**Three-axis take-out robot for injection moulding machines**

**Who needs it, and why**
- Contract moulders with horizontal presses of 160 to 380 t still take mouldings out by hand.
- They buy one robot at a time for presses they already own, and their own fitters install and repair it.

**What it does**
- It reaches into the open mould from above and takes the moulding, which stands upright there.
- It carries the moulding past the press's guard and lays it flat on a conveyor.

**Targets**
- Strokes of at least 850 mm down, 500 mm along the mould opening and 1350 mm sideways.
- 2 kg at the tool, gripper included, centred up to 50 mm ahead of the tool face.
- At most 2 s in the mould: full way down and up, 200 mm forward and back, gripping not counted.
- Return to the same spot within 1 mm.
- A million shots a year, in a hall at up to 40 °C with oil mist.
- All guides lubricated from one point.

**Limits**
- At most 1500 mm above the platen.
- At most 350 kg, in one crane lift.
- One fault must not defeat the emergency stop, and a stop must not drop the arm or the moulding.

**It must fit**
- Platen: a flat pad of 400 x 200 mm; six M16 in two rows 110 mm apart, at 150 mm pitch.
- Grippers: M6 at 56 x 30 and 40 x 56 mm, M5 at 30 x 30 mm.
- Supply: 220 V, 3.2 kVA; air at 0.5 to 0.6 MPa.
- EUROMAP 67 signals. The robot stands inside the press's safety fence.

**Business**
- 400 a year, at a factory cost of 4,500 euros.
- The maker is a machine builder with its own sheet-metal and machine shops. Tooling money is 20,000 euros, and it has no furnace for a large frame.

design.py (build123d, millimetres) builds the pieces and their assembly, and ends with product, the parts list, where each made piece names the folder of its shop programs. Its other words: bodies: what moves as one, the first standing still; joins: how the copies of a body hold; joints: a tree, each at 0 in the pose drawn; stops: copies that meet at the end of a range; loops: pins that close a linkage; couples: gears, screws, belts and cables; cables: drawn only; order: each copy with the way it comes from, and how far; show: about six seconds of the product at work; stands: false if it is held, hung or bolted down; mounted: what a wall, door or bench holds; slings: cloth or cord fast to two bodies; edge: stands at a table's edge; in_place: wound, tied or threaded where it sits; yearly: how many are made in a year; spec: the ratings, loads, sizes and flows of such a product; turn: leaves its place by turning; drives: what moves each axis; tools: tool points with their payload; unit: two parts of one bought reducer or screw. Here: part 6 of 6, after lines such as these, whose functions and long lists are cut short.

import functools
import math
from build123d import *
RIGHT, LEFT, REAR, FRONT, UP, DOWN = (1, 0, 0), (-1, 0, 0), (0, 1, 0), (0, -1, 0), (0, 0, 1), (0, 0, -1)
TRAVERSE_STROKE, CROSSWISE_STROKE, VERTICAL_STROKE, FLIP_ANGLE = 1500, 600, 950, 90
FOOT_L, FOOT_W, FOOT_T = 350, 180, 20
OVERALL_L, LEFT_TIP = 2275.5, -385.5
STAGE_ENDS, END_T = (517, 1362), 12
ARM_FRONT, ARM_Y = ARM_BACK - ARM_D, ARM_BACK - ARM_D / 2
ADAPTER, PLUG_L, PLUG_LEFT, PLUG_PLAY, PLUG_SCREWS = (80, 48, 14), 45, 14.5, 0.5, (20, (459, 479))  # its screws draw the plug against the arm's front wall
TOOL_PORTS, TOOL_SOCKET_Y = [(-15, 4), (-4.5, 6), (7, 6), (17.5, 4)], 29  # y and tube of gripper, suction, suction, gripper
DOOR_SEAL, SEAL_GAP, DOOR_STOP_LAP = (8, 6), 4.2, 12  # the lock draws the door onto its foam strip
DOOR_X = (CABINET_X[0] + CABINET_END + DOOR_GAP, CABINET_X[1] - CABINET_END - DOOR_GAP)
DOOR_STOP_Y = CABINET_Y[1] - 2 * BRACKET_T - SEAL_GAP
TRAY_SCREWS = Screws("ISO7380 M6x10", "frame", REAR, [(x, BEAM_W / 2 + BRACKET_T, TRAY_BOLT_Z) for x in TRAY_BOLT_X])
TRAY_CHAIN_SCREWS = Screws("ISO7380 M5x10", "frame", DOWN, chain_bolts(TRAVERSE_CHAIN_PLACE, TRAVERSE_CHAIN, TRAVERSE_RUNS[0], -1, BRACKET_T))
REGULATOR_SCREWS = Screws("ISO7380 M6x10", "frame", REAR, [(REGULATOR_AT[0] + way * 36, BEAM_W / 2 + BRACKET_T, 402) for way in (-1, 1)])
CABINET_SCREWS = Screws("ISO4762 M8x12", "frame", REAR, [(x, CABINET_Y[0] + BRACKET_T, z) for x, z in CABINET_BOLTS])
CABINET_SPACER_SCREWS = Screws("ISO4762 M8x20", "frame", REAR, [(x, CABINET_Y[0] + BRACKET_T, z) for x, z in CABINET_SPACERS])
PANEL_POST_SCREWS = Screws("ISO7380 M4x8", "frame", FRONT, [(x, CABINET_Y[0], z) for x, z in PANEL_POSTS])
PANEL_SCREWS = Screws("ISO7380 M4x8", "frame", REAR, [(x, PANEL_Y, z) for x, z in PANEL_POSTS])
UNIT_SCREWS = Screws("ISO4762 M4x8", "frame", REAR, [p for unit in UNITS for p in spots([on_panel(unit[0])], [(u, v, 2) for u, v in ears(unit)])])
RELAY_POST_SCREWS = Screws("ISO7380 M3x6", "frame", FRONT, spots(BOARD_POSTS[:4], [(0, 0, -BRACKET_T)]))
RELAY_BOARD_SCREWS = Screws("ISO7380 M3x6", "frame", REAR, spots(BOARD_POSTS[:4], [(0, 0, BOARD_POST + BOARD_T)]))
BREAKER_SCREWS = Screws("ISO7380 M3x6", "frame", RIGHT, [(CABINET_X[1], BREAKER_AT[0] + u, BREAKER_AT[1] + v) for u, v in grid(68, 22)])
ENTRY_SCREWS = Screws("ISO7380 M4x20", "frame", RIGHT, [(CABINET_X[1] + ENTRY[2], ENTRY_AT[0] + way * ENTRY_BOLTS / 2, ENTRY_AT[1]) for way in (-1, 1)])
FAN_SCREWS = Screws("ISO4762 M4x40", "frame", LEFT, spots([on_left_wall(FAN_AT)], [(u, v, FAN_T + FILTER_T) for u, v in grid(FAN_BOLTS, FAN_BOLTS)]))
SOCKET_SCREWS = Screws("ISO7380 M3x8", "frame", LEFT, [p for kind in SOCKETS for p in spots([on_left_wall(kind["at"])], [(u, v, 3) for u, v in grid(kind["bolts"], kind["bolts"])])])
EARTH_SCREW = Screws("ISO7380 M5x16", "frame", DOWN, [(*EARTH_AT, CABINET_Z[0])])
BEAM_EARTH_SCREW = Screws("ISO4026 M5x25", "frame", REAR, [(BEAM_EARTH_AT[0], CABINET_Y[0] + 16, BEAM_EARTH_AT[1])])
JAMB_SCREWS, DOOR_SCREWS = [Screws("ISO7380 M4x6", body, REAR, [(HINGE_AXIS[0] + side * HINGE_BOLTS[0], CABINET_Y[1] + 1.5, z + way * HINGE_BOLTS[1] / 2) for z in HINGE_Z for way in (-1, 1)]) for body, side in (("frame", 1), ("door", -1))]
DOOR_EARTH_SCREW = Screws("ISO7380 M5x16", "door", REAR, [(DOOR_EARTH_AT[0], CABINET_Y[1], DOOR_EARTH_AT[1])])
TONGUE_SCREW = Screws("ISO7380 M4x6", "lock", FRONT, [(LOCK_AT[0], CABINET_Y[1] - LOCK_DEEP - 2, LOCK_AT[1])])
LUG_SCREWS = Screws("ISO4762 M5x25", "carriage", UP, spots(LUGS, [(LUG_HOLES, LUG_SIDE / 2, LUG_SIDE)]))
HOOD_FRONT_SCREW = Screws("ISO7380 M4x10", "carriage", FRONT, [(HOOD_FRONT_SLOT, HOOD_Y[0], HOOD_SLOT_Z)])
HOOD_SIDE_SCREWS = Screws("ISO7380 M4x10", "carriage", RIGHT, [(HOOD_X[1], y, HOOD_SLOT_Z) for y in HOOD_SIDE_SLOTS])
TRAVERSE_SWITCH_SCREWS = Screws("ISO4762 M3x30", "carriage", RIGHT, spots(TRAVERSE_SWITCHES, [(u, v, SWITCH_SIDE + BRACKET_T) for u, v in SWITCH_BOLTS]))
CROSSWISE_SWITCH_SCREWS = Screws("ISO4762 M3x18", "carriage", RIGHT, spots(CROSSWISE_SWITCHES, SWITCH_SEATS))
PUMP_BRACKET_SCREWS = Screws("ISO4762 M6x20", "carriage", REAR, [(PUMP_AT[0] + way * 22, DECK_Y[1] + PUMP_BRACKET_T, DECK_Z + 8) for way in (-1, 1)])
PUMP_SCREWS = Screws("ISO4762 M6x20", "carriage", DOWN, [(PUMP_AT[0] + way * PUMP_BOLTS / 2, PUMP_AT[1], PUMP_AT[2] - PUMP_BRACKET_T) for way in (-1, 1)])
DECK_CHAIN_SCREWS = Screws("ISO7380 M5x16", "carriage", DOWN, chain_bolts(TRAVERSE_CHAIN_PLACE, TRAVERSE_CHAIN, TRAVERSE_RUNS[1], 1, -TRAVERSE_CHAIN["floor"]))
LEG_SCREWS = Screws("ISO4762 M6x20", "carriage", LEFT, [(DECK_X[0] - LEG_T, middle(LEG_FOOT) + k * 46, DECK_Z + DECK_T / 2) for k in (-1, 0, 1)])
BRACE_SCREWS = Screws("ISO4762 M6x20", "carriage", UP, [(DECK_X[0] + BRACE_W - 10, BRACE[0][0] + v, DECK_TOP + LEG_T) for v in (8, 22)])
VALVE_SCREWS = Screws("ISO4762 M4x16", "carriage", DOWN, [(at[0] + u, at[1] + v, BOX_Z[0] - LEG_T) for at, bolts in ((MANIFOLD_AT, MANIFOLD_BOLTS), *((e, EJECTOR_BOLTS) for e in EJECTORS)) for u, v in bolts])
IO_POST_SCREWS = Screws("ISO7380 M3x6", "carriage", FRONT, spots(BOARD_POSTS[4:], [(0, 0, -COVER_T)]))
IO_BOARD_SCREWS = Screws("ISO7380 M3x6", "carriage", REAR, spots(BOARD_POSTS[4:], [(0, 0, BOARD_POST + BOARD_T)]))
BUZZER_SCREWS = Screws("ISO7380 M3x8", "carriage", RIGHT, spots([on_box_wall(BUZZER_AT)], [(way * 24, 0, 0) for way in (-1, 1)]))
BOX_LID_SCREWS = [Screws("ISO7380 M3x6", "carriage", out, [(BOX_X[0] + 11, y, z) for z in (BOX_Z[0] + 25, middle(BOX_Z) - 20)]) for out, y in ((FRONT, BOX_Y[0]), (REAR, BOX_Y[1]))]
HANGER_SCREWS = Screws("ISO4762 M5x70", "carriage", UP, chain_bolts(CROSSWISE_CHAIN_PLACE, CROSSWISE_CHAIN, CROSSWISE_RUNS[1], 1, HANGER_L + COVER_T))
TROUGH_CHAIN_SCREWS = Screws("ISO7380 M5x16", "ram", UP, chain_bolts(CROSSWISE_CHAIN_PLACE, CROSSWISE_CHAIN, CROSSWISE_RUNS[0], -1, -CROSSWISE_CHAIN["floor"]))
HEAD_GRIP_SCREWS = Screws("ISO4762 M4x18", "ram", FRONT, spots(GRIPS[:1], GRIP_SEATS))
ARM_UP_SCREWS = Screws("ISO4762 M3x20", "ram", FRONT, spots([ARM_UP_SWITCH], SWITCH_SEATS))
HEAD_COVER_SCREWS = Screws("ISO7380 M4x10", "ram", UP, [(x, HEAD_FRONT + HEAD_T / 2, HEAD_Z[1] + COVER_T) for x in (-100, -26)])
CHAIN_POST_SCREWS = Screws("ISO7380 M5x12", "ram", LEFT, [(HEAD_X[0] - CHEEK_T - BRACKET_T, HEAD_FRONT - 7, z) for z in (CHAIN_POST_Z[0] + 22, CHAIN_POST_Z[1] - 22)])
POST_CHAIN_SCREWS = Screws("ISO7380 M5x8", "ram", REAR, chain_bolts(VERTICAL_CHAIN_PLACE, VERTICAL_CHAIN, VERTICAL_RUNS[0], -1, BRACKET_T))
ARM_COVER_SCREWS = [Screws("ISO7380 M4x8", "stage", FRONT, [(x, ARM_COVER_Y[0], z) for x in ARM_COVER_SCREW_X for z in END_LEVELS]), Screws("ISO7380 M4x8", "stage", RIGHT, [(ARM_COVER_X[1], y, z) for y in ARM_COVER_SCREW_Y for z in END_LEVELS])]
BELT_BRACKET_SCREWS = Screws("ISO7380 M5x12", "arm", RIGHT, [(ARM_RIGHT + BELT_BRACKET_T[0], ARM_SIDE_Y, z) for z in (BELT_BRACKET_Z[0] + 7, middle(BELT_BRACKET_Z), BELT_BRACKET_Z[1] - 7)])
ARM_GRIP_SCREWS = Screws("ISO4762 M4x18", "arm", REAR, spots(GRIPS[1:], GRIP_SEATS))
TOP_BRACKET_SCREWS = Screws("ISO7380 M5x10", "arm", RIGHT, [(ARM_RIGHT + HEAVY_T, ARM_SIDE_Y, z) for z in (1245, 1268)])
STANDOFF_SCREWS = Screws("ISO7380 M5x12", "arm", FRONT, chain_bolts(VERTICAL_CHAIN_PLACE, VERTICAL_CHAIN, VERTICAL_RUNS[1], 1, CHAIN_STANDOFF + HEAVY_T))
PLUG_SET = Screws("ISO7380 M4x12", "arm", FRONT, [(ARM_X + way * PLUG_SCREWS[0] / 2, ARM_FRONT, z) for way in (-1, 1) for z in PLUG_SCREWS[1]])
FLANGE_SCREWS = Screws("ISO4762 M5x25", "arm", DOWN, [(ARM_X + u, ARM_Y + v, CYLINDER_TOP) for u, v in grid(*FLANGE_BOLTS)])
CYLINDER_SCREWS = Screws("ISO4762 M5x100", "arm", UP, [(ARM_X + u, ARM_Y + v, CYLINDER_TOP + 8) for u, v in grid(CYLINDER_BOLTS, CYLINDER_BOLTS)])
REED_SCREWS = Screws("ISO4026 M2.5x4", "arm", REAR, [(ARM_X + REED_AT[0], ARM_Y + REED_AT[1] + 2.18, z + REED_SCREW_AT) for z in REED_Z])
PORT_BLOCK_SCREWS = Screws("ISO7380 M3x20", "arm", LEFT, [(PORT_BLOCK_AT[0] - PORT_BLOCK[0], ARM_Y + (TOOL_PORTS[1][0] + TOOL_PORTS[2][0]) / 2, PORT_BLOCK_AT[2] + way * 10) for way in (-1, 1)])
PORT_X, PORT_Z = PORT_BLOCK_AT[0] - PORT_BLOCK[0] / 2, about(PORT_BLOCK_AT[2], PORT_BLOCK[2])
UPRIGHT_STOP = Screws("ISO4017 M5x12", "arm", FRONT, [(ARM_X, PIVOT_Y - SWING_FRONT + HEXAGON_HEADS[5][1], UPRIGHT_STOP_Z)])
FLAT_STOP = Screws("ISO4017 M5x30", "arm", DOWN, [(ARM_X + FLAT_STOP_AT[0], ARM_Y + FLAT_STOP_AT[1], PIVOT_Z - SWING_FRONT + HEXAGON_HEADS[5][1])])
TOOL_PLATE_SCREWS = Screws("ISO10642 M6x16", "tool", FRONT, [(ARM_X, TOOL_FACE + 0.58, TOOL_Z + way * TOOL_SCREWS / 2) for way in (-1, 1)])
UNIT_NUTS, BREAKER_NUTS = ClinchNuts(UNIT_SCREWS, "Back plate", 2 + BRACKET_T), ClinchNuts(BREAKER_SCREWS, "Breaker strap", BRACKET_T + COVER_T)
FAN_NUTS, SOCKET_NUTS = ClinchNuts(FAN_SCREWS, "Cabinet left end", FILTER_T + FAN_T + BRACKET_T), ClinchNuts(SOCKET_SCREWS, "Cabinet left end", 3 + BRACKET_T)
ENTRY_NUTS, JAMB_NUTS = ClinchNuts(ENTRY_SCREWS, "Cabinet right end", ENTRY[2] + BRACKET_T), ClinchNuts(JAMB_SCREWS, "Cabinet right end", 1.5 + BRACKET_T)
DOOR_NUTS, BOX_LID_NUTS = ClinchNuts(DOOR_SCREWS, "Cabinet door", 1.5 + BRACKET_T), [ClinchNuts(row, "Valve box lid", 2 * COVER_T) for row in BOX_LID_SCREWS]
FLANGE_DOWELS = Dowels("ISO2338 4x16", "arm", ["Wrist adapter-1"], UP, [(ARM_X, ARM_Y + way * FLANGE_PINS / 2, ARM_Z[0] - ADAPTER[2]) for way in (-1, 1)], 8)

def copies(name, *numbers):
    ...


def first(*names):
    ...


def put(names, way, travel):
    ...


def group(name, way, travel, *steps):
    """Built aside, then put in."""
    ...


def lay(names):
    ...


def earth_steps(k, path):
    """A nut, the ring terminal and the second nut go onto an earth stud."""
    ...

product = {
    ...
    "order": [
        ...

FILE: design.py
        put(["Home switch-3"], FRONT, 10), ARM_UP_SCREWS.step(),
        put(["Belt clamp-1"], RIGHT, 50), HEAD_GRIP_SCREWS.step(), put(["Belt bracket-1"], RIGHT, 70), BELT_BRACKET_SCREWS.step(), put(["Belt clamp-2"], RIGHT, 50), ARM_GRIP_SCREWS.step(),
        put(["Top bracket-1"], FRONT, 90), TOP_BRACKET_SCREWS.step(), *group("adapter", DOWN, PLUG_L + 5, lay(["Wrist adapter-1"]), FLANGE_DOWELS.step()), PLUG_SET.step(),
        *group("wrist", DOWN, 20, lay(["Wrist housing-1"]),
               *(step for n, bolt in ((1, UPRIGHT_STOP), (2, FLAT_STOP)) for step in group(f"stop bolt {n}", bolt.out, 12, lay(bolt.copies), put(copies("Stop nut", n), bolt.way, 15))),
               *group("cylinder", UP, 120, lay(first("Flip cylinder", "Piston rod")), put(copies("Reed switch", 1, 2), UP, 75), REED_SCREWS.step(), put(["Crosshead-1"], DOWN, 15), put(["Flip link-1"], DOWN, 20), put(["Link pin-1"], RIGHT, 20)),
               put(["Wrist flange-1"], UP, 10), CYLINDER_SCREWS.step(), *group("swing block", FRONT, 50, lay(["Swing block-1"]), put(["Pivot bush-1"], LEFT, 10), put(["Pivot bush-2"], RIGHT, 10)),
               put(["Link pin-2"], RIGHT, 30), put(["Pivot pin-1"], LEFT, 40), put(["Pivot clip-1"], FRONT, 20), put(["Tool plate-1"], FRONT, 10), TOOL_PLATE_SCREWS.step()),
        FLANGE_SCREWS.step(), put(copies("Flow valve", 1, 2), REAR, 10),
        *group("port block", LEFT, 10, lay(["Port block-1"]), put(copies("Gripper fitting", 1, 2) + copies("Suction fitting", 1, 2) + ["Tool socket-1"], DOWN, 10),
               put(copies("Gripper fitting", 3, 4) + copies("Suction fitting", 3, 4), UP, 10)), PORT_BLOCK_SCREWS.step(),
        put(["Chain post-1"], LEFT, 10), CHAIN_POST_SCREWS.step(), *group("vertical chain", LEFT, 70, lay(["Vertical chain-1"]), put(copies("Chain standoff", 1, 2), FRONT, 10)), POST_CHAIN_SCREWS.step(), STANDOFF_SCREWS.step(),
        put(["Home switch-1", "Limit switch-1"], RIGHT, 20), put(["Switch guard-1"], RIGHT, 10), TRAVERSE_SWITCH_SCREWS.step(), put(["Home switch-2", "Limit switch-2"], RIGHT, 30), CROSSWISE_SWITCH_SCREWS.step(),
        *group("valve box", LEFT, 170, lay(["Valve box-1"]), put(["Valve box crown-1"], UP, 10), *group("leg", DOWN, 10, lay(["Valve box leg-1"]), put(["Leg brace-1"], RIGHT, 150)), put(["Edge grommet-1"], DOWN, 15), put(["Valve manifold-1", *copies("Vacuum generator", 1, 2)], LEFT, 140), VALVE_SCREWS.step(),
               put(copies("Vacuum switch", 1, 2) + copies("Vacuum display", 1, 2), RIGHT, 30), put(["Signal lamp-1"], RIGHT, 35), put(["Panel nut-2"], LEFT, 35), put(["Buzzer-1"], LEFT, 20), BUZZER_SCREWS.step(),
               *group("valve board", LEFT, 120, lay(["Valve board-1"]), put(copies("Board post", 5, 6, 7, 8), FRONT, 10), IO_BOARD_SCREWS.step()), IO_POST_SCREWS.step()), LEG_SCREWS.step(), BRACE_SCREWS.step(),
        put(["Crosswise chain-1"], REAR, 700), TROUGH_CHAIN_SCREWS.step(), {"put": copies("Chain hanger", 1, 2), "path": [[-46, 0, 0], [0, 0, -15], [-90, 0, 0]]}, HANGER_SCREWS.step(), *group("lid", LEFT, 25, lay(["Valve box lid-1"]), *(row.step() for row in BOX_LID_NUTS)), *(row.step() for row in BOX_LID_SCREWS),
        {"put": ["Traverse chain-1"], "path": [[0, 0, -12], [0, 120, 0]]}, DECK_CHAIN_SCREWS.step(), put(["Chain tray-1"], DOWN, 140), TRAY_SCREWS.step(), TRAY_CHAIN_SCREWS.step(),
        put(["Pump bracket-1"], REAR, 10), PUMP_BRACKET_SCREWS.step(), put(first("Oil pump body", "Oil pump reservoir", "Oil pump lever"), REAR, 60), PUMP_SCREWS.step(),
        put(first("Regulator body", "Regulator knob", "Regulator bowl"), REAR, 60), REGULATOR_SCREWS.step(), put(copies("Cabinet spacer", 1, 2), REAR, 10),
        *group("cabinet", REAR, 60, lay(["Cabinet shell-1"]), *group("left end", LEFT, 10, lay(["Cabinet left end-1"]), FAN_NUTS.step(), SOCKET_NUTS.step()),
               *group("right end", RIGHT, 10, lay(["Cabinet right end-1"]), ENTRY_NUTS.step(), JAMB_NUTS.step()), {"put": ["Door stop-1"], "path": [[0, -10, 0], [60, 0, 0], [0, 60, 0]]},
               put(copies("Panel post", 1, 2, 3, 4), REAR, 220), PANEL_POST_SCREWS.step(), EARTH_SCREW.step(), *earth_steps(0, [[0, 0, 40], [0, 130, 0]]), put(["Cable entry-1"], RIGHT, 10), ENTRY_SCREWS.step(),
               put(first("Fan", "Emergency stop", "Reset button", "Small gland", "Press socket", "Panel socket") + copies("Cable gland", 1, 2), LEFT, 45), put(["Fan filter-1"], LEFT, 10), FAN_SCREWS.step(), SOCKET_SCREWS.step(),
               {"put": copies("Panel nut", 1, 3) + copies("Gland nut", 1, 2), "path": [[90, 0, 0], [0, 150, 0]]}, {"put": ["Small gland nut-1"], "path": [[90, 0, 0], [0, 0, 20], [0, 220, 0]]}),
        CABINET_SCREWS.step(), CABINET_SPACER_SCREWS.step(), BEAM_EARTH_SCREW.step(), *earth_steps(1, [[0, 220, 0]]),
        *group("back plate", REAR, 220, lay(["Back plate-1"]), UNIT_NUTS.step(), put(first("Drive unit", "Power supply", "Safety relay", "Line filter", "Braking resistor", "Terminal strip", "Earth bar") + copies("Contactor", 1, 2), REAR, 10), UNIT_SCREWS.step(),
               put(copies("Board post", 1, 2, 3, 4), REAR, 10), RELAY_POST_SCREWS.step(), put(["Relay board-1"], REAR, 10), RELAY_BOARD_SCREWS.step()), PANEL_SCREWS.step(),
        {"put": ["Circuit breaker-1"], "path": [[-65, 0, 0], [0, 90, 0]]}, {"group": "strap", "steps": [lay(["Breaker strap-1"]), BREAKER_NUTS.step()]}, {"put": ["@strap"], "path": [[-60, 0, 0], [0, 110, 0]]}, BREAKER_SCREWS.step(),
        {"group": "door", "steps": [lay(["Cabinet door-1"]), DOOR_NUTS.step(), DOOR_EARTH_SCREW.step(), *earth_steps(2, [[0, -20, 0]]), put(["Door seal-1"], FRONT, 10),
                                    put(first("Lock barrel", "Lock insert"), REAR, 30), put(["Lock nut-1"], FRONT, 20), put(["Lock tongue-1"], FRONT, 20), TONGUE_SCREW.step(),
                                    put(copies("Door leaf", 1, 2) + copies("Jamb leaf", 1, 2), REAR, 10), DOOR_SCREWS.step()]},
        {"put": ["@door"], "turn": {"at": [DOOR_X[0] + DOOR_STOP_LAP, DOOR_STOP_Y, 0], "axis": UP, "angle": 2.2}, "path": [[17, 0.6, 0], [0, 40, 0]]}, JAMB_SCREWS.step(),
        put(copies("Hood lug", 1, 2, 3, 4), UP, 20), LUG_SCREWS.step(), *group("hood", RIGHT, 180, lay(["Carriage hood-1"]), put(["Hood side-1"], RIGHT, 10)), HOOD_FRONT_SCREW.step(), HOOD_SIDE_SCREWS.step(),
        put(["Head cover-1"], UP, 160), HEAD_COVER_SCREWS.step(), put(["Arm cover-1"], RIGHT, 60), *(row.step() for row in ARM_COVER_SCREWS),
    ],
    "show": [
        {"move": {"vertical": VERTICAL_STROKE / 2, "crosswise": 400}, "seconds": 1},  # down into the open mould
        {"move": {"crosswise": CROSSWISE_STROKE}, "seconds": 0.5},  # onto the moulding
        {"move": {"crosswise": 400}, "seconds": 0.4},
        {"move": {"vertical": 0}, "seconds": 0.7},
        {"move": {"traverse": TRAVERSE_STROKE, "crosswise": 200, "flip": FLIP_ANGLE}, "seconds": 1.4},  # out over the conveyor
        {"move": {"vertical": 400}, "seconds": 0.7},
        {"move": {"vertical": 0}, "seconds": 0.6},
        {"move": {"traverse": 0, "crosswise": 0, "flip": 0}, "seconds": 1.3},
    ],
    "stands": False,
    "mounted": ["Foot plate-1"],  # on the press, inside its safety fence: racks, pinions and the belt's rear side run open
    "edge": [0, -1, FOOT_W / 2],  # the platen's edge: the mould opens ahead of it
    "spec": {"size": [OVERALL_L, 1152.5, STAGE_ENDS[1]], "grams": 300000, "volts": 220, "watts": 3200,  # but for the port block, air and oil run only in hoses and bought units
             "flows": [{"of": "air", "bar": 6, "in": [PORT_X, ARM_Y + y, PORT_Z[1] + 8], "out": [PORT_X, ARM_Y + y, PORT_Z[0] - 8], "bore": 2} for y, _ in TOOL_PORTS]},
}
